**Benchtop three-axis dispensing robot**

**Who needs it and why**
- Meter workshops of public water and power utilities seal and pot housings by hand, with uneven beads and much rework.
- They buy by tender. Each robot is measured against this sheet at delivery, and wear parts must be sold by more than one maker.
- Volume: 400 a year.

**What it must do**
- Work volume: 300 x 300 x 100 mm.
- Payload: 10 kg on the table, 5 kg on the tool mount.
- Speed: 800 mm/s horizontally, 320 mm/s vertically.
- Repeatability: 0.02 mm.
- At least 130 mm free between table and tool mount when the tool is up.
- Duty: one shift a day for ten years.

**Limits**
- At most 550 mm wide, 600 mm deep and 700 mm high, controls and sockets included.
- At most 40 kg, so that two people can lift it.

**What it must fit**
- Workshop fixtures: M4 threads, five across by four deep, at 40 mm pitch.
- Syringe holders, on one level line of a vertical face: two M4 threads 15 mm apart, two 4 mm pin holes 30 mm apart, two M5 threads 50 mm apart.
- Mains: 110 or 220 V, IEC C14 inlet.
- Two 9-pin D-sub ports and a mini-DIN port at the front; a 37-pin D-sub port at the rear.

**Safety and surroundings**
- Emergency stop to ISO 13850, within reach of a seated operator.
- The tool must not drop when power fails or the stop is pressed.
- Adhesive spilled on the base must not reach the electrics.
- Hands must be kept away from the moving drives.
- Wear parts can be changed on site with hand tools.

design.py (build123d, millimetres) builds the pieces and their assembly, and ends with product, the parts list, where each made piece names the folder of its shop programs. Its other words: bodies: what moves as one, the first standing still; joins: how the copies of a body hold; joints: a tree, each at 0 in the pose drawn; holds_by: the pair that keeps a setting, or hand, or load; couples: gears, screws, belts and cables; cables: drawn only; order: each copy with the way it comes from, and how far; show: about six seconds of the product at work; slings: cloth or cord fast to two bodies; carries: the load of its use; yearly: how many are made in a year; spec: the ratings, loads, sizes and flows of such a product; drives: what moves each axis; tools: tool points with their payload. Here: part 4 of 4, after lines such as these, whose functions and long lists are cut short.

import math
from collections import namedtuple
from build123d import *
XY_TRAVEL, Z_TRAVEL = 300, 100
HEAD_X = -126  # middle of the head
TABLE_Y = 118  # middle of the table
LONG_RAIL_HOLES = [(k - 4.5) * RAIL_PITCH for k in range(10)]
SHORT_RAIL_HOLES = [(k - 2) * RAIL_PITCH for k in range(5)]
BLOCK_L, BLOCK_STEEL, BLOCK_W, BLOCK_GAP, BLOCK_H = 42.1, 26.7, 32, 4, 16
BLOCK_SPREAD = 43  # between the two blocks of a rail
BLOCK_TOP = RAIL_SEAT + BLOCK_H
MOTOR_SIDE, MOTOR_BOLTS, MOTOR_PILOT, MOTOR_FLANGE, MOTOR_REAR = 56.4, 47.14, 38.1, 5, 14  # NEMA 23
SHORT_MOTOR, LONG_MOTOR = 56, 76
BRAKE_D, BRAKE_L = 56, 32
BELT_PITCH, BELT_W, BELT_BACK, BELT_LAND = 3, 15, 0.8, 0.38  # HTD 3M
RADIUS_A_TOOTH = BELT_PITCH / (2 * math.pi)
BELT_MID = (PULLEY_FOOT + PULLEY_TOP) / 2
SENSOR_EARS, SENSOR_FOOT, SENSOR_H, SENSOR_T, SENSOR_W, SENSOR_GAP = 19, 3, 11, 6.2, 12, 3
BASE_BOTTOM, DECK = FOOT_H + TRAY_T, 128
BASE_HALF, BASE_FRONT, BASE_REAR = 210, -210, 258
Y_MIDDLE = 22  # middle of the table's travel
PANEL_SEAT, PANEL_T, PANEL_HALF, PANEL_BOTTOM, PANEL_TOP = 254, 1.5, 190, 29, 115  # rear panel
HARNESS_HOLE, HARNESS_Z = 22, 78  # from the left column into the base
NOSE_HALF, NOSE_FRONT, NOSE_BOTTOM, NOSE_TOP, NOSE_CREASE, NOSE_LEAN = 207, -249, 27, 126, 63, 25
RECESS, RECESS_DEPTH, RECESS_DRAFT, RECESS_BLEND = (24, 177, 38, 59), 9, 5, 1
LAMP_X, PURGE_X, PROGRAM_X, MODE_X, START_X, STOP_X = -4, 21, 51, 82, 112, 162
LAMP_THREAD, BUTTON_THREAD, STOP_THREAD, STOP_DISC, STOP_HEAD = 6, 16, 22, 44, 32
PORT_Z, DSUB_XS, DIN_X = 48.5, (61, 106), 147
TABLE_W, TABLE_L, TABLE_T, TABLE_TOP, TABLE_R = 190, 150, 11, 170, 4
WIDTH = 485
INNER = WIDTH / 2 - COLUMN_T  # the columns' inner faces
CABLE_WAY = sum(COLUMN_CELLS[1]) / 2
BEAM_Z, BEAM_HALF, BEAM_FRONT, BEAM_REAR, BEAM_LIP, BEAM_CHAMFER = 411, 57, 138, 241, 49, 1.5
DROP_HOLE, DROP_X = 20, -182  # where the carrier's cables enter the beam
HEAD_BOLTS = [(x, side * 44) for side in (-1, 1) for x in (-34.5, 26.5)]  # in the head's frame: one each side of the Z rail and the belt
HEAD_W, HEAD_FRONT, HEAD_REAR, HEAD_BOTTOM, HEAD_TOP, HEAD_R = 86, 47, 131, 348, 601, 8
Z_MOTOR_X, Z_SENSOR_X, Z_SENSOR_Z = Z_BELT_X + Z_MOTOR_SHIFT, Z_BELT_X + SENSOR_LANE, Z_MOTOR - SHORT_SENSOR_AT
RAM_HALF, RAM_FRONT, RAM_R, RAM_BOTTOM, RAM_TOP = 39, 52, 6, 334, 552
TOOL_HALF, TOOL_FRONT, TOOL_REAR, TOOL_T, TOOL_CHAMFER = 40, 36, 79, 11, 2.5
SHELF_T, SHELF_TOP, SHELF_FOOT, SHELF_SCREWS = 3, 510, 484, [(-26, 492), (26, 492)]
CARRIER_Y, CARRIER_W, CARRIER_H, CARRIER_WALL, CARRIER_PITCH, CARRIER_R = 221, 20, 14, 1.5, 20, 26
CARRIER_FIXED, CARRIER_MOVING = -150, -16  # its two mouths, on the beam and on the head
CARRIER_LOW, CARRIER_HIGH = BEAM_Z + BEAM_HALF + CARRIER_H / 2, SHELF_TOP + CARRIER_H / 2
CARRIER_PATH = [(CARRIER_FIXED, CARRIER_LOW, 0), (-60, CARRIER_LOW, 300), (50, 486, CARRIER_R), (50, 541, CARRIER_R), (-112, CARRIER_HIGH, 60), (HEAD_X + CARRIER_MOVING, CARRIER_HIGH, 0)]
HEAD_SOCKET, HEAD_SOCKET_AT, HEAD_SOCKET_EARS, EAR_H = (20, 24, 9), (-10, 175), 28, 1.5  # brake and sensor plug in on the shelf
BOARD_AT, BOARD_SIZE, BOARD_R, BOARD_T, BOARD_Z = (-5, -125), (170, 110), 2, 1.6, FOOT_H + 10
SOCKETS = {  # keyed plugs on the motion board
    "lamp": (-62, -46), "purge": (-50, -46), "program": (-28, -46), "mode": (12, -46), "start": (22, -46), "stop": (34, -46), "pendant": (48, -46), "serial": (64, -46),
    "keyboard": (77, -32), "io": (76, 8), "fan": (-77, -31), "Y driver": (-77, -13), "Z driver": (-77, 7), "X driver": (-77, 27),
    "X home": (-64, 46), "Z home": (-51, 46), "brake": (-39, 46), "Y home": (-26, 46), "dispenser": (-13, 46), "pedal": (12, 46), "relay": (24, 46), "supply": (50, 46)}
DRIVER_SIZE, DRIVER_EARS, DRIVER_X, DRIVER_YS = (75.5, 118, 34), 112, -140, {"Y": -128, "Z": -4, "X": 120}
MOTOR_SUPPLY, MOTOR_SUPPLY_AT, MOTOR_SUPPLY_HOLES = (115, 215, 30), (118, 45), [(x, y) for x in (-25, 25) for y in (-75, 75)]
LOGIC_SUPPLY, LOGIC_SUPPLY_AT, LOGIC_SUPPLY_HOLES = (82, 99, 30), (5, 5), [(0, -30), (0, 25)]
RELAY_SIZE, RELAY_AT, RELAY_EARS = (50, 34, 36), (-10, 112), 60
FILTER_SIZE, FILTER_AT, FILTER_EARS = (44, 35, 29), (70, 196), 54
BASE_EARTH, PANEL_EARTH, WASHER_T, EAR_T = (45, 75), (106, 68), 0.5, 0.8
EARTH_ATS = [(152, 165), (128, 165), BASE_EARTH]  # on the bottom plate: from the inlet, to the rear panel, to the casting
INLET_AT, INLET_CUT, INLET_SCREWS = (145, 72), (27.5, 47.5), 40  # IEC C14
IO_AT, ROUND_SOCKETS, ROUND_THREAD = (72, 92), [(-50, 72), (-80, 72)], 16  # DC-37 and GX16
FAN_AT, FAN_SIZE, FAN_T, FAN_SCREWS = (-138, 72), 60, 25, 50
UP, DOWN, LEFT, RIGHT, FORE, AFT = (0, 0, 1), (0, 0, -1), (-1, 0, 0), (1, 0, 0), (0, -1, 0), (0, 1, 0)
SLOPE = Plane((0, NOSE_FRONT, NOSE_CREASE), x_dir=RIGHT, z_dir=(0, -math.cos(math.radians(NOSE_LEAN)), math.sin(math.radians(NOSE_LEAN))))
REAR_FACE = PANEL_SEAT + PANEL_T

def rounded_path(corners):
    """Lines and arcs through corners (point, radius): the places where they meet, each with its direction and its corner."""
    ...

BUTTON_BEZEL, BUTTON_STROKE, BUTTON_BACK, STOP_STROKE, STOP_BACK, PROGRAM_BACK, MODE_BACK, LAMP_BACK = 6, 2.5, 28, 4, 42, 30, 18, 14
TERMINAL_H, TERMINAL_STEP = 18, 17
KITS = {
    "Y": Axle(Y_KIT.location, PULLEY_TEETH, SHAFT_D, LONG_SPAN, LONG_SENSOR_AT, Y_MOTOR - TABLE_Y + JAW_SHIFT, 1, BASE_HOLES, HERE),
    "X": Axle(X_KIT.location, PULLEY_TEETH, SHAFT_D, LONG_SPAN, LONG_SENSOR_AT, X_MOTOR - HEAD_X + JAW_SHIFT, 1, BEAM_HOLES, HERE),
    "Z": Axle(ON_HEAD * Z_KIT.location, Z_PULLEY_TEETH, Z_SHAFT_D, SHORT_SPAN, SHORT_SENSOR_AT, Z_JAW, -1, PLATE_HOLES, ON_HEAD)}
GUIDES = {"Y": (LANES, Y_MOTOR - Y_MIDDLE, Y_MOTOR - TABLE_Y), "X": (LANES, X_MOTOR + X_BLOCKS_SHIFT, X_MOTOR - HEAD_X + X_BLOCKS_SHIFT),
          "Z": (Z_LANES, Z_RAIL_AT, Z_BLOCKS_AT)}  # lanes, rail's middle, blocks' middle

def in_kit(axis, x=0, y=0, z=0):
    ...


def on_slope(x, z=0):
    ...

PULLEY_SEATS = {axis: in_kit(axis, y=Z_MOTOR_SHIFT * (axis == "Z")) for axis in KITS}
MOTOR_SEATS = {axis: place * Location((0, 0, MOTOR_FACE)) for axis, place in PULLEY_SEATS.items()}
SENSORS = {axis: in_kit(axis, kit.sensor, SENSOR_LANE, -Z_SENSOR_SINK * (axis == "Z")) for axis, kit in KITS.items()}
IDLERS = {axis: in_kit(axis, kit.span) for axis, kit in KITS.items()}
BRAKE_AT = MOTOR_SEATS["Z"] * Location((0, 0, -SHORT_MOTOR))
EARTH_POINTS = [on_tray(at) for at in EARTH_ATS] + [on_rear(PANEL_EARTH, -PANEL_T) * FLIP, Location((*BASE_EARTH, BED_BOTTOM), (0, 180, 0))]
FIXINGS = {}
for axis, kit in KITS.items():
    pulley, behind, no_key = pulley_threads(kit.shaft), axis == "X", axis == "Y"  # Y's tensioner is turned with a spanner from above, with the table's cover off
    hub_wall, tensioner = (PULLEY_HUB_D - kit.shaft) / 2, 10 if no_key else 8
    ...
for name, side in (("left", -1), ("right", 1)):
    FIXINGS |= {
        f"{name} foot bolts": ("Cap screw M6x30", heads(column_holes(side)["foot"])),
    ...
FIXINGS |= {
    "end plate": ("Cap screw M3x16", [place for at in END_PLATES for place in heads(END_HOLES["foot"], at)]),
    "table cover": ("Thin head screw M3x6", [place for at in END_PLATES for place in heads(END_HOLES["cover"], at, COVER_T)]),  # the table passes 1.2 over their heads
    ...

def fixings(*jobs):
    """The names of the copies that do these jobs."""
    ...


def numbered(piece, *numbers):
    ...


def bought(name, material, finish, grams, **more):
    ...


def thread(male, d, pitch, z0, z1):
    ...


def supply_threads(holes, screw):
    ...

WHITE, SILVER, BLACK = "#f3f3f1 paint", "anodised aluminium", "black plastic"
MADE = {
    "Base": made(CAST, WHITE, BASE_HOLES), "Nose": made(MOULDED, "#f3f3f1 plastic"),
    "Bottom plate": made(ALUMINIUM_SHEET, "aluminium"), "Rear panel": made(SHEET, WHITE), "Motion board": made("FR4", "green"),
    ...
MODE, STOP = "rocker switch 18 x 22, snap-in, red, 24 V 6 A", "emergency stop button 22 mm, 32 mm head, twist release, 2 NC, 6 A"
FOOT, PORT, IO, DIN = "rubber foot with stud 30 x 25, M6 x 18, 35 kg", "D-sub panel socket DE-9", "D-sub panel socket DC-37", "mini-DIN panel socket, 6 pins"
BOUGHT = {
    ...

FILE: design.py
    "Mode switch": bought(MODE, "PA6", BLACK, 4), "Mode rocker": bought(MODE, "PC", "#b01c24 plastic", 1),
    "Stop switch": bought(STOP, "PA6", BLACK, 35, threads=thread(True, STOP_THREAD, 1.5, -14, 0)), "Stop button": bought(STOP, "PA6", "#d8141c plastic", 9),
    "Stop nut": bought("panel nut M22 x 1.5", "PA6", "grey plastic", 3, threads=thread(False, STOP_THREAD, 1.5, 0, 5)),
    "Stop disc": bought("emergency stop legend disc 44 mm, yellow", "PVC", "#f0c020 plastic", 2),
    "Port shell": bought(PORT, "steel", "nickel", 5), "Port insert": bought(PORT, "PBT", BLACK, 2), "IO shell": bought(IO, "steel", "nickel", 13), "IO insert": bought(IO, "PBT", BLACK, 7),
    "Keyboard flange": bought(DIN, "steel", "nickel", 1), "Keyboard socket": bought(DIN, "PBT", BLACK, 3),
    "Mains inlet": bought("IEC appliance inlet with switch and fuse, C14, 250 V 10 A, fuse T 5 A, screwed", "PA6", BLACK, 30),
    "Round socket": bought("GX aviation connector, 16 mm panel socket, 4 pins, 5 A", "zinc alloy", "nickel", 12, threads=thread(True, ROUND_THREAD, 1, 0, 10)),
    "Fan": bought("axial fan 60 x 60 x 25, 24 V 2 W, 38 m3/h", "PBT", BLACK, 64),
    "Motor supply": bought("enclosed power supply 48 V 200 W, 4.4 A, 215 x 115 x 30, input 110 or 220 V", "aluminium", "aluminium", 660, threads=supply_threads(MOTOR_SUPPLY_HOLES, 4)),
    "Logic supply": bought("enclosed power supply 24 V 50 W, 2.2 A, 99 x 82 x 30, input 85 to 264 V", "aluminium", "aluminium", 230, threads=supply_threads(LOGIC_SUPPLY_HOLES, 3)),
    "Stepper driver": bought("two-phase microstep driver 20 to 80 V, 5.6 A, with alarm output and brake output 24 V 0.5 A, 118 x 75.5 x 34", "aluminium", "black paint", 280),
    "Stop relay": bought("contactor relay with force-guided contacts, two make 250 V AC 16 A and one break, coil 24 V 2 W, flange mount", "PBT", "grey plastic", 90),
    "Mains filter": bought("mains filter 250 V 6 A, flange mount", "steel", "nickel", 65),
    "Toothed washer": bought("toothed lock washer DIN 6798 A, M4", "spring steel", "zinc steel", 0.15),
    "Earth lug": bought("ring terminal M4, 1.5 mm2", "copper", "tin", 1),
    "Jack screw": bought("D-sub jack screw M3 x 8", "brass", "nickel", 1, threads=thread(True, 3, 0.5, -8, 0)),
    "Nut M16x1": bought("panel nut M16 x 1", "brass", "nickel", 2, threads=thread(False, 16, 1, 0, 3)),
    "Standoff": {"bought": "STANDOFF M3x10"}}
STANDARDS = {"Cap screw": "ISO4762", "Button screw": "ISO7380", "Countersunk screw": "ISO10642", "Hex screw": "ISO4017", "Tapping screw": "TAPPING", "Set screw": "ISO4026", "Dowel": "ISO2338", "Nut": "ISO4032"}
SMALL_PARTS = {piece: {"bought": f"{STANDARDS[kind]} {size}", "finish": "blackened steel" if kind in ("Cap screw", "Set screw") else "stainless steel"}
               for piece, _ in FIXINGS.values() if piece not in BOUGHT for kind, _, size in [piece.rpartition(" ")]}
SMALL_PARTS["Cap screw M4x16"]["finish"] = "stainless steel"


# ================================================================ bodies, joints and order
NUMBER = {"Y": 1, "X": 2, "Z": 3}  # of each axis's copies of the kit
BELTS = {"Y": "Long belt-1", "X": "Long belt-2", "Z": "Short belt-1"}
PULLEYS = {"Y": "Pulley-1", "X": "Pulley-2", "Z": "Small pulley-1"}
BUMPER_SETS = {axis: [[f"{piece}-{k}", f"{piece} core-{k}"] for k in numbers] for axis, piece, numbers in (("Y", "Table bumper", range(1, 5)), ("X", "Bumper", range(1, 5)), ("Z", "Bumper", (5, 6)))}
RAIL_SETS = {"Y": [[f"Long rail-{k}", *numbered("Guide block", 2 * k - 1, 2 * k)] for k in (1, 2)], "X": [[f"Long rail-{k}", *numbered("Guide block", 2 * k - 1, 2 * k)] for k in (3, 4)],
             "Z": [["Short rail-1", "Ram block-1", "Ram block-2"]]}
RIDERS = {"Y": "Saddle-1", "X": "Carriage-1", "Z": "Ram-1"}
CARRIED_BY, MOVES = {"Y": "frame", "X": "frame", "Z": "head"}, {"Y": "table", "X": "head", "Z": "ram"}


def one(axis, *pieces):
    return [f"{piece}-{NUMBER[axis]}" for piece in pieces]


def two(axis, piece):
    return numbered(piece, 2 * NUMBER[axis] - 1, 2 * NUMBER[axis])


def blocks(axis):
    return [name for rail_set in RAIL_SETS[axis] for name in rail_set[1:]]


def riding(axis):
    return [RIDERS[axis], *blocks(axis), *one(axis, "Belt jaw", "Clamp plate", "Home flag"), *fixings(*(f"{axis} {job}" for job in ("block", "jaw", "jaw dowel", "clamp", "flag")))]


def bumpers(axis):
    return [name for bumper in BUMPER_SETS[axis] for name in bumper]


def motor_parts(axis):
    return [f"{axis} motor {part}-1" for part in ("caps", "stator", "rotor")] + ["Brake-1", "Brake disc-1"] * (axis == "Z")


def way(axis, x=0, y=0, z=0):
    return list(in_kit(axis, x, y, z).position - in_kit(axis).position)


def put(copies, direction=UP, travel=40, **more):
    return {"put": [copies] if isinstance(copies, str) else copies, "from": list(direction), "travel": travel, **more}


def group(name, first, *steps):
    return {"group": name, "steps": [{"put": [first] if isinstance(first, str) else first}, *steps]}


def motor_steps(axis):
    """The motor, with its pulley on, comes from behind the drive plane."""
    out, back = way(axis, z=1), way(axis, z=-1)
    flat_screw, round_screw = fixings(f"{axis} pulley")
    return [
        group(f"{axis} motor", motor_parts(axis), put(PULLEYS[axis], out), put(flat_screw, way(axis, x=1), 10), put(round_screw, way(axis, y=1), 10)),
        put(f"@{axis} motor", back, 100), put(fixings(f"{axis} motor"), back, 100), put(fixings(f"{axis} post"), out),
        put(one(axis, "Home sensor"), out, 50), put(fixings(f"{axis} sensor"), out, 50)]


def guide_steps(axis):
    """Rails, whose blocks are slid aside for the screws under them; then the idler's slide, the belt with its clamp, the idler and the carriage."""
    out, (lanes, middle, at) = way(axis, z=1), GUIDES[axis]
    inner, outer = two(axis, "Bearing inner ring"), two(axis, "Bearing outer ring")
    shift = way(axis, x=math.copysign(Z_TRAVEL, middle - at))
    pattern = SHORT_RAIL_HOLES if axis == "Z" else LONG_RAIL_HOLES * len(lanes)
    covered = [name for name, x in zip(fixings(f"{axis} rail"), pattern) if abs(middle + x - at) < (BLOCK_SPREAD + BLOCK_L) / 2 + 3]
    locking = [put(fixings("X lock nuts"), out, 50), put(fixings("X lock"), way(axis, z=-1), 70)] if axis == "X" else [put(fixings(f"{axis} lock"), out, 50)]
    return [
        *[put(rail_set, out, 50) for rail_set in RAIL_SETS[axis]], put([name for name in fixings(f"{axis} rail") if name not in covered], out, 50),
        put(covered, out, 50, aside={name: shift for name in blocks(axis)}),
        group(f"{axis} slide", one(axis, "Idler slide"), put(one(axis, "Idler pin"), out), put(fixings(f"{axis} tension"), way(axis, x=1), 15)),
        put(f"@{axis} slide", out, 50), *locking,
        group(f"{axis} belt", one(axis, "Belt jaw"), put(fixings(f"{axis} jaw dowel"), out, 15), put(one(axis, "Home flag"), way(axis, y=-1), 10), put(fixings(f"{axis} flag"), way(axis, y=-1), 10),
              put(BELTS[axis], way(axis, y=1), 3), put(one(axis, "Clamp plate"), way(axis, y=1), 10), put(fixings(f"{axis} clamp"), way(axis, y=1), 15)),
        group(f"{axis} idler", one(axis, "Idler"), put([inner[0], outer[0]], way(axis, z=-1), 10), put(one(axis, "Bearing spacer"), out, 20), put([inner[1], outer[1]], out, 10)),
        put(f"@{axis} belt", out, 50), put(f"@{axis} idler", out, 50), put(one(axis, "Clip"), way(axis, x=-1), 15),
        put("@ram" if axis == "Z" else RIDERS[axis], out, 60), put(fixings(f"{axis} block", f"{axis} jaw"), out, 60)]


FACE, BEHIND = list(SLOPE.z_dir), list(-SLOPE.z_dir)
ON_RAM = [*riding("Z"), "Tool block-1", "Stop dog-1", *bumpers("Z"), *fixings("tool", "tool dowels", "dog")]
RAM_LET_DOWN = {name: [0, 0, HEAD_BOLTS[0][1] - HEAD_BOLTS[2][1]] for name in ON_RAM}
ORDER = [
    {"put": ["Base-1"]}, put("Lead bush-1", DOWN), put("Toothed washer-5", DOWN), put("Earth lug-5", DOWN), put(fixings("base earth"), DOWN), *motor_steps("Y"), *guide_steps("Y"),
    *[put(bumper, AFT if k < 2 else FORE, 10) for k, bumper in enumerate(BUMPER_SETS["Y"])],
    put(numbered("End plate", 1, 2)), put(fixings("end plate", "table dowels")), put("Table cover-1"), put(fixings("table cover")), put("Table-1"), put(fixings("table")),
    group("beam", "Beam-1", put("Lead bush-2", AFT), *motor_steps("X"), *guide_steps("X"),
          *[step for k, inward in enumerate((LEFT, RIGHT)) for step in (
              group(f"end block {k + 1}", f"End block-{k + 1}", *[put(bumper, inward, 10) for bumper in BUMPER_SETS["X"][2 * k:2 * k + 2]]), put(f"@end block {k + 1}", FORE, 50))],
          put(fixings("end block", "head dowels"), FORE, 50),
          put("Front strip-1", FORE), put(fixings("strip"), FORE), put("Grommet-1"), put("Grommet-2", DOWN, 15), put(fixings("left beam dowels"), LEFT), put(fixings("right beam dowels"), RIGHT)),
    put(fixings("left foot dowels"), LEFT), put(fixings("right foot dowels"), RIGHT), put("Left column-1", LEFT), put(fixings("left foot bolts"), LEFT),
    put("@beam", RIGHT), put(fixings("left beam bolts"), LEFT), put("Right column-1", RIGHT), put(fixings("right foot bolts", "right beam bolts"), RIGHT),
    put(numbered("Column cap", 1, 2)), put(fixings("left cap", "right cap")),
    group("head", "Head plate-1", *motor_steps("Z"),
          group("shelf", "Head shelf-1", put("Head socket-1"), put(fixings("head socket")), put(fixings("head socket nuts"), DOWN, 10)), put("@shelf", AFT, 90), put(fixings("shelf"), AFT, 130),
          put("Head floor-1", DOWN), put(fixings("head floor"), DOWN),
          group("ram", "Ram-1", put(fixings("tool dowels"), DOWN), put("Tool block-1", DOWN), put(fixings("tool"), DOWN),
                put("Stop dog-1", AFT), put(fixings("dog"), AFT), put(BUMPER_SETS["Z"][0], UP, 10), put(BUMPER_SETS["Z"][1], DOWN, 10)),
          *guide_steps("Z")),
    put("@head", FORE, 150), put(fixings("head")[2:], FORE, 90), put(fixings("head")[:2], FORE, 90, aside=RAM_LET_DOWN),
    put("Cable carrier-1", AFT), put(fixings("carrier on beam"), UP, 20), put(fixings("carrier on head"), UP, 20), put(fixings("carrier nuts"), DOWN, 10),
    put("Beam cover-1", AFT), put(fixings("beam cover"), AFT),
    group("nose", "Nose-1", put("Stop disc-1", FACE), put("Power lamp-1", FACE), put(["Purge switch-1", "Purge button-1"], FACE), put("Program switch-1", FACE), put(["Mode switch-1", "Mode rocker-1"], FACE),
          put(["Start switch-1", "Start button-1"], FACE), put(["Stop switch-1", "Stop button-1"], FACE, 50), put(["Lamp nut-1", "Stop nut-1", *fixings("button nuts")], BEHIND, 45),
          *[put([f"Port shell-{k}", f"Port insert-{k}"], FORE) for k in (1, 2)], put(["Keyboard flange-1", "Keyboard socket-1"], FORE), put(fixings("front ports", "keyboard port"), FORE), put(fixings("port nuts"), AFT)),
    put("@nose", FORE), put(fixings("nose"), AFT, 25),
    group("rear panel", "Rear panel-1", put("Mains inlet-1", AFT), put(["IO shell-1", "IO insert-1"], AFT), put(["Fan-1", *numbered("Round socket", 1, 2)], FORE),
          put(fixings("inlet", "io", "fan", "socket nuts", "panel earth"), AFT), put("Toothed washer-4", FORE), put("Earth lug-4", FORE), put(fixings("rear nuts", "fan nuts", "earth nut"), FORE)),
    put("@rear panel", AFT), put(fixings("rear panel"), AFT),
    group("electrics", "Bottom plate-1", put(fixings("standoffs"), DOWN), put(["Motor supply-1", "Logic supply-1", "Stop relay-1", "Mains filter-1", "Motion board-1", *numbered("Stepper driver", 1, 2, 3)]),
          put(fixings("motor supply", "logic supply", "drivers", "ears and earths"), DOWN), put(numbered("Toothed washer", 1, 2, 3)), put(numbered("Earth lug", 1, 2, 3)), put(fixings("tray nuts", "board"))),
    put("@electrics", DOWN, 60), put(fixings("bottom plate"), DOWN), *[put([f"Foot-{k}", f"Foot stud-{k}"], DOWN) for k in range(1, 5)],
    group("head cover", "Head cover-1", put("Head lid-1")), put("@head cover", UP, 260), put(fixings("left head cover"), LEFT), put(fixings("right head cover"), RIGHT)]

BODIES = {
    "frame": [],
    "table": [*riding("Y"), "Table-1", *bumpers("Y"), *fixings("table", "table dowels")],
    "head": [*riding("X"), "Head plate-1", "Head shelf-1", "Head floor-1", "Head cover-1", "Head lid-1", "Head socket-1", "Short rail-1", "Short belt-1", "Z motor caps-1", "Z motor stator-1", "Brake-1",
             *one("Z", "Idler slide", "Idler pin", "Bearing spacer", "Clip", "Home sensor"), *two("Z", "Bearing inner ring"),
             *fixings("head", "head dowels", "shelf", "head socket", "head socket nuts", "head floor", "carrier on head", "carrier nuts", "left head cover", "right head cover"),
             *fixings(*(f"Z {job}" for job in ("rail", "motor", "lock", "post", "tension", "sensor")))],
    "ram": ON_RAM,
    **{f"{axis} rotor": [f"{axis} motor rotor-1", PULLEYS[axis], *fixings(f"{axis} pulley")] + ["Brake disc-1"] * (axis == "Z") for axis in KITS},
    **{f"{axis} idler": [*one(axis, "Idler"), *two(axis, "Bearing outer ring")] for axis in KITS},
    "stop button": ["Stop button-1"], "start button": ["Start button-1"], "purge button": ["Purge button-1"]}
SLIDES = {"Y": (AFT, Y_MIDDLE - XY_TRAVEL / 2 - TABLE_Y, XY_TRAVEL), "X": (RIGHT, -XY_TRAVEL / 2 - HEAD_X, XY_TRAVEL), "Z": (UP, -Z_TRAVEL, Z_TRAVEL)}  # direction, lower end, travel
DOWELLED = {"Y post": "Base-1", "X post": "Beam-1", "Z post": "Head plate-1", "left foot dowels": "Base-1", "right foot dowels": "Base-1", "left beam dowels": "Beam-1", "right beam dowels": "Beam-1",
            "table dowels": "Saddle-1", "head dowels": "Carriage-1", "tool dowels": "Ram-1", "standoffs": "Bottom plate-1",
            **{f"{axis} jaw dowel": one(axis, "Belt jaw")[0] for axis in KITS}}
HOLDING_TORQUE, TOP_SPEED = {"Y": 1.5, "X": 1.2, "Z": 1.2}, {"Y": 800, "X": 800, "Z": 320}  # N m, Y's with its driver set to 2.2 A; mm/s
PULL_OUT = 0.75  # what a turning stepper gives of its holding torque
HOLDING_FORCE = {axis: 1000 * HOLDING_TORQUE[axis] / (kit.teeth * RADIUS_A_TOOTH) for axis, kit in KITS.items()}  # N
TOOL_POINT = [HEAD_X, TOOL_FRONT, RAM_BOTTOM - TOOL_T / 2]


# ================================================================ cables
# Rails:   mains 110 or 220 V, 4 A at most: inlet with a 5 A fuse and switch > filter > logic supply, and > stop relay > motor supply, which has a voltage selector.
#          Earth: from the inlet to its own screw in the bottom plate, and on to one each in the rear panel and the casting, on bare metal.
#          48 V, 4.4 A: motor supply > three drivers (5.6 A each). They bear 80 V, which leaves room for what a braking axis gives back.
#          24 V, 2.2 A: logic supply > motion board, which makes 5 V and 3.3 V.
# Motors:  2.8 A (Y 2.2 A), each from its own driver by a screened 4 x 0.5 mm2 cable; step, direction and enable come from the board, and the driver's alarm goes back to it.
# Brake:   24 V, 0.38 A from the board's brake output, fed from behind the stop button, and through the Z driver's brake contact,
#          which opens on an alarm, or as soon as the 48 V sags: when the mains fails, the brake does not wait for the 24 V to die away.
# Sensors: three home sensors on the board's home inputs. Control is open loop: there are no encoders.
# Stop:    one closed contact lies in the 24 V to the relay's coil, the brake, the dispenser and the I/O socket's switched pin, the other in the coil's return.
#          The brake closes, and the relay takes the mains from the motor supply, on whose charge the controller slows X and Y.
#          The board reads the relay's force-guided break contact, and enables no drive after a stop in which that has stayed open.
# Head:    the three cables in the carrier are flat high-flex ones, given by their thickness, a ninth of its least radius or less. They unplug at the Z motor and the head socket.
# Fan, lamp, panel switches, ports, dispenser and pedal sockets: each by its own cable of two or more cores to its plug on the board.
# The five cables in the left column lie in one spiral wrap, which guards them at its two windows; it is not drawn
# The cables to bottom plate, nose and rear panel have slack for laying these aside; they are drawn taut and without their plugs
def cable(d, finish, *corners):
    """A cable along straight runs with bends of over three diameters. A corner is (x, y, z), then its body and its radius if they aren't the usual."""
    stations = rounded_path([(corner[:3], corner[4] if len(corner) > 4 else 3.3 * d) for corner in corners])
    return {"d": d, "finish": finish, "through": [[corners[k][3] if len(corners[k]) > 3 else "frame", [round(v, 2) for v in point], [round(v, 4) for v in direction]] for point, direction, k in stations]}


def down_to(point, level):
    """From a run at that height straight down onto a terminal."""
    return [(*point[:2], level), tuple(point)]


def to_board(socket, level):
    return down_to((BOARD_AT[0] + SOCKETS[socket][0], BOARD_AT[1] + SOCKETS[socket][1], BOARD_Z + BOARD_T), level)


def to_driver(axis, terminal, level):
    return down_to((DRIVER_X + DRIVER_SIZE[0] / 2 + 5, DRIVER_YS[axis] + {"signal": -44, "brake in": -35, "brake out": -26, "motor": 12, "supply": 40}[terminal], BASE_BOTTOM + 25), level)


def to_supply(at, size, x, level):
    return down_to((at[0] + x, at[1] + size[1] / 2 - 8, BASE_BOTTOM + TERMINAL_H), level)


def to_tab(at, size, x, y, level):
    return down_to((at[0] + x, at[1] + y, BASE_BOTTOM + size[2] + 4), level)


def to_lug(number):
    return [tuple((EARTH_POINTS[number] * Location((0, y, WASHER_T + 2.2))).position) for y in (27, 15)]


def down_column(y, thick):
    """Through both windows of the left column; the two motor cables lie outside the three thin ones."""
    x, lift = (-INNER - 17.5, 3) if thick else (-INNER - 10, -4)
    return [(x, CABLE_WAY + y, BEAM_Z + lift), (x, CABLE_WAY + y, HARNESS_Z - lift)]


def through_carrier(x, lane, drop, y, thick):
    """From the head's overhang along the carrier, down through the grommet and into the column."""
    lane, drop = CARRIER_Y + lane, (DROP_X + drop[0], CARRIER_Y + drop[1])
    bends = [(bend_x, lane, z, body, radius) for (bend_x, z, radius), body in zip(CARRIER_PATH[-2:0:-1], ("head", "frame", "frame", "frame"))]
    column = down_column(y, thick)
    return [(HEAD_X + x, lane, CARRIER_HIGH, "head"), *bends, (CARRIER_FIXED - 8, lane, CARRIER_LOW), (*drop, CARRIER_LOW), (*drop, BEAM_Z + 26), (drop[0], *column[0][1:]), *column]


def at_head_socket(end, lane, x):
    """From the socket's end (1) or its plug's (-1), straight out as far as x."""
    y, z = HEAD_SOCKET_AT[1] + lane, SHELF_TOP + HEAD_SOCKET[2] / 2
    return [(HEAD_X + along, y, z, "head") for along in (HEAD_SOCKET_AT[0] + end * HEAD_SOCKET[1] / 2, x)]


def from_control(x, back, reach, d, socket):
    tail, bend = tuple(on_slope(x, -back).position), tuple(on_slope(x, -reach).position)
    return cable(d, "grey plastic", tail, bend, *to_board(socket, bend[2]))


def from_port(x, back, socket, level):
    tail = NOSE_FRONT + RECESS_DEPTH + back
    return cable(4, "grey plastic", (x, tail, PORT_Z), (x, tail + 6, PORT_Z), (x, BASE_FRONT - 2, level), (x, BASE_FRONT + 20, level), *to_board(socket, level))


def motor_socket(axis, length):
    return tuple((MOTOR_SEATS[axis] * Location((MOTOR_SIDE / 2 + 5, 0, 7 - length))).position)


Y_SOCKET, X_SOCKET, Z_SOCKET = motor_socket("Y", LONG_MOTOR), motor_socket("X", SHORT_MOTOR), motor_socket("Z", SHORT_MOTOR)
Y_EYE, X_EYE = [tuple(SENSORS[axis].position) for axis in "YX"]
Z_EYE = tuple((SENSORS["Z"] * Location((SENSOR_T / 2, 0, 1.5))).position)
BRAKE_LEAD = tuple((BRAKE_AT * Location((BRAKE_D / 2, 0, -18))).position)
INLET_BACK = REAR_FACE - 30
EARTH, MAINS, POWER, MOTOR, SIGNAL = "green and yellow plastic", "white plastic", "red plastic", "black rubber", "grey plastic"
CABLES = [
    cable(6, MAINS, (INLET_AT[0], INLET_BACK, 82), (INLET_AT[0], FILTER_AT[1], 82), *to_tab(FILTER_AT, FILTER_SIZE, 15, 0, 82)),
    cable(3, EARTH, (EARTH_ATS[0][0], INLET_BACK, 56), (EARTH_ATS[0][0], 210, 56), *to_lug(0)),
    cable(3, EARTH, *to_lug(3)[::-1], *to_lug(1)),
    cable(3, EARTH, *to_lug(4)[::-1], *to_lug(2)),
    cable(6, MAINS, *to_tab(FILTER_AT, FILTER_SIZE, -15, 10, 87)[::-1], *to_tab(RELAY_AT, RELAY_SIZE, 15, 10, 87)),
    cable(6, MAINS, *to_tab(RELAY_AT, RELAY_SIZE, 15, -10, 88)[::-1], (50, 86, 86), *to_supply(MOTOR_SUPPLY_AT, MOTOR_SUPPLY, 28, 74)),
    cable(6, MAINS, *to_tab(FILTER_AT, FILTER_SIZE, -15, -10, 81)[::-1], (38, 120, 78), *to_supply(LOGIC_SUPPLY_AT, LOGIC_SUPPLY, 14, 70)),
    cable(4, POWER, *to_supply(MOTOR_SUPPLY_AT, MOTOR_SUPPLY, -38, 62)[::-1], (-40, 152, 56), (-70, 160, 66), *to_driver("X", "supply", 66)),
    cable(4, POWER, *to_supply(MOTOR_SUPPLY_AT, MOTOR_SUPPLY, -28, 62)[::-1], (50, 84, 61), (-30, 62, 68), (-58, 30, 69), *to_driver("Z", "supply", 69)),
    cable(4, POWER, *to_supply(MOTOR_SUPPLY_AT, MOTOR_SUPPLY, -18, 62)[::-1], (50, 20, 62), (-20, -20, 84), *to_driver("Y", "supply", 84)),
    cable(4, POWER, *to_supply(LOGIC_SUPPLY_AT, LOGIC_SUPPLY, -14, 66)[::-1], *to_board("supply", 66)),
    cable(4, POWER, *to_tab(RELAY_AT, RELAY_SIZE, -15, -10, 81)[::-1], *to_board("relay", 81)),
    *[cable(4, SIGNAL, *to_driver(axis, "signal", level)[::-1], *to_board(f"{axis} driver", level)) for axis, level in (("Y", 66), ("Z", 66), ("X", 71))],
    cable(5, MOTOR, Y_SOCKET, (0, 150, Y_SOCKET[2]), (-62, 150, Y_SOCKET[2]), (-62, 90, 72), (-62, -40, 77), *to_driver("Y", "motor", 77)),
    cable(5, MOTOR, X_SOCKET, (-110, *X_SOCKET[1:]), (-155, CABLE_WAY - 2, BEAM_Z + 8), (-200, CABLE_WAY - 2, BEAM_Z + 3), *down_column(-3, True),
          (DRIVER_X + 43, CABLE_WAY - 3, HARNESS_Z - 3), *to_driver("X", "motor", HARNESS_Z - 3)),
    cable(2, MOTOR, (*Z_SOCKET, "head"), (*Z_SOCKET[:2], CARRIER_HIGH, "head"), (HEAD_X - 34.5, Z_SOCKET[1], CARRIER_HIGH, "head"), *through_carrier(-34.5, 4.2, (-3, 3), 3, True),
          (-86, CABLE_WAY + 3, HARNESS_Z - 3), (-86, 70, HARNESS_Z - 1), *to_driver("Z", "motor", HARNESS_Z - 1)),
    cable(2, MOTOR, *at_head_socket(1, 4, Z_MOTOR_X), (*BRAKE_LEAD[:2], BRAKE_LEAD[2] - 8, "head"), (*BRAKE_LEAD, "head")),
    cable(1.6, MOTOR, *at_head_socket(-1, 5, -27.5), *through_carrier(-27.5, -5.8, (5, -4), 4, False),
          (-70, CABLE_WAY + 4, HARNESS_Z + 4), (-80, 60, 64), *to_driver("Z", "brake out", 64)),
    cable(3.5, MOTOR, *to_driver("Z", "brake in", 64)[::-1], *to_board("brake", 64)),
    cable(3, SIGNAL, *at_head_socket(1, -4, 16), (HEAD_X + 16, 150, 515, "head"), (Z_EYE[0], Z_EYE[1] + 14, Z_EYE[2] - 14, "head"), (*Z_EYE, "head")),
    cable(1.6, SIGNAL, *at_head_socket(-1, -4, -31), *through_carrier(-31, -2, (1, -1), 0, False),
          (-75, CABLE_WAY, HARNESS_Z + 4), (-56, 60, 90), *to_board("Z home", 90)),
    cable(3, SIGNAL, X_EYE, (X_EYE[0], CABLE_WAY + 4, X_EYE[2]), (X_EYE[0] - 24, CABLE_WAY - 4, BEAM_Z - 4), *down_column(-4, False), (-80, CABLE_WAY - 4, HARNESS_Z + 4), (-69, 60, 90), *to_board("X home", 90)),
    cable(3, SIGNAL, Y_EYE, (*Y_EYE[:2], 88), *to_board("Y home", 88)),
    from_control(LAMP_X, LAMP_BACK, 44, 4, "lamp"), from_control(PURGE_X, BUTTON_BACK, 50, 4, "purge"), from_control(PROGRAM_X, PROGRAM_BACK, 57, 4.5, "program"),
    from_control(MODE_X, MODE_BACK, 44, 4, "mode"), from_control(START_X, BUTTON_BACK, 51, 4, "start"), from_control(STOP_X, STOP_BACK, 62, 4, "stop"),

    from_port(DSUB_XS[0], 5, "pendant", 63), from_port(DSUB_XS[1], 5, "serial", 63), from_port(DIN_X, 8, "keyboard", 63),
    cable(7, SIGNAL, (IO_AT[0], REAR_FACE - 5, IO_AT[1]), (IO_AT[0], 100, IO_AT[1]), *to_board("io", IO_AT[1] - 4)),
    *[cable(4, SIGNAL, (x, REAR_FACE - 10, z), (x, 190, z), (x + 12, 70, 64), *to_board(socket, 64)) for (x, z), socket in zip(ROUND_SOCKETS, ("pedal", "dispenser"))],
    cable(4, POWER, (FAN_AT[0] + 28, PANEL_SEAT - FAN_T, 88), (FAN_AT[0] + 28, 100, 88), *to_board("fan", 88))]

product = {
    "name": "Benchtop three-axis dispensing robot, 300 x 300 x 100 mm",
    "yearly": 400,
    "pieces": {**{name: {"folder": name.lower().replace(" ", "_"), **piece} for name, piece in MADE.items()}, **BOUGHT, **SMALL_PARTS},
    "bodies": BODIES,
    "joins": [
        ["Head lid-1", "Head cover-1", "weld"],  # TIG, ground flush
        ["Program switch-1", "Nose-1", "snap"], ["Mode switch-1", "Nose-1", "snap"], ["Grommet-1", "Beam-1", "snap"], ["Grommet-2", "Beam-1", "snap"],
        *[[f"Port insert-{k}", f"Port shell-{k}", "crimp"] for k in (1, 2)], ["Keyboard socket-1", "Keyboard flange-1", "crimp"],
        *[[*bumper, "glue"] for axis in KITS for bumper in BUMPER_SETS[axis]],  # as sold
        ["Lead bush-1", "Base-1", "press"], ["Lead bush-2", "Beam-1", "press"],
        *[[dowel, host, "press"] for job, host in DOWELLED.items() for dowel in fixings(job)],
        *[[*one(axis, "Idler pin", "Idler slide"), "press"] for axis in KITS],
        *[[*one(axis, "Clip", "Idler pin"), "snap"] for axis in KITS],
        *[[outer, *one(axis, "Idler"), "press"] for axis in KITS for outer in two(axis, "Bearing outer ring")]],
    "joints": [
        *[{"name": axis, "type": "slide", "on": CARRIED_BY[axis], "moves": MOVES[axis], "at": list(in_kit(axis, GUIDES[axis][2], sum(GUIDES[axis][0]) / len(GUIDES[axis][0]), BLOCK_TOP).position),
           "axis": direction, "range": [low, low + travel]} for axis, (direction, low, travel) in SLIDES.items()],
        *[{"name": f"{axis} {wheel}", "type": "hinge", "on": CARRIED_BY[axis], "moves": f"{axis} {wheel}", "at": list((places[axis] * Location((0, 0, BELT_MID))).position), "axis": way(axis, z=1)}
          for axis in KITS for wheel, places in (("rotor", PULLEY_SEATS), ("idler", IDLERS))],
        # Start and purge spring back, and the stop latches until it is twisted, all inside the bought switches
        *[{"name": name, "type": "slide", "on": "frame", "moves": f"{name} button", "at": list(on_slope(x, 5).position), "axis": BEHIND, "range": [0, stroke], "holds_by": "hand"}
          for name, x, stroke in (("stop", STOP_X, STOP_STROKE), ("start", START_X, BUTTON_STROKE), ("purge", PURGE_X, BUTTON_STROKE))]],
    "couples": [  # each belt is clamped in its jaw and runs with it; it is drawn standing
        *[{"follows": f"{axis} rotor", "drive": axis, "ratio": 360 / (kit.teeth * BELT_PITCH), "between": [PULLEYS[axis], *one(axis, "Belt jaw")], "belt": BELTS[axis]} for axis, kit in KITS.items()],
        *[{"follows": f"{axis} idler", "drive": f"{axis} rotor", "between": [*one(axis, "Idler"), PULLEYS[axis]], "belt": BELTS[axis]} for axis in KITS]],
    "slings": [["Cable carrier-1", "frame", "head"]],  # screwed to the beam and to the head, it rolls between them
    # Half the holding torque at the pulley's pitch radius is rated, the pull-out torque is peak. Z, rated 89 N, needs 59 N to hold ram and tool, and 76 N to lift them at 2 m/s2.
    "drives": [{"joint": axis, "by": [f"{axis} motor stator-1", f"{axis} motor rotor-1"], "rated": int(force / 2), "peak": int(PULL_OUT * force), "speed": TOP_SPEED[axis], "brake": axis == "Z"}
               for axis, force in HOLDING_FORCE.items()],
    "tools": [{"on": "Tool block-1", "at": TOOL_POINT, "payload_kg": 5}, {"on": "Table-1", "at": [0, TABLE_Y, TABLE_TOP], "payload_kg": 10}],
    "carries": [{"on": ["Table-1"], "newtons": 100}, {"on": ["Tool block-1"], "newtons": 50}],
    "cables": CABLES,
    "order": ORDER,
    "show": [{"move": {"start": BUTTON_STROKE}, "seconds": 0.2}, {"move": {"start": 0, "X": 46, "Y": -35}, "seconds": 0.7}, {"move": {"Z": -95}, "seconds": 0.7},
             {"move": {"X": 206}, "seconds": 0.9}, {"move": {"Y": -145}, "seconds": 0.8}, {"move": {"X": 46}, "seconds": 0.9}, {"move": {"Y": -35}, "seconds": 0.8},
             {"move": {"Z": 0, "X": 0, "Y": -240}, "seconds": 1}, {"move": {"Y": 0}, "seconds": 0.8}],
    "spec": {"size": [WIDTH, None, HEAD_TOP], "grams": 32000, "volts": 220, "watts": 250},
}
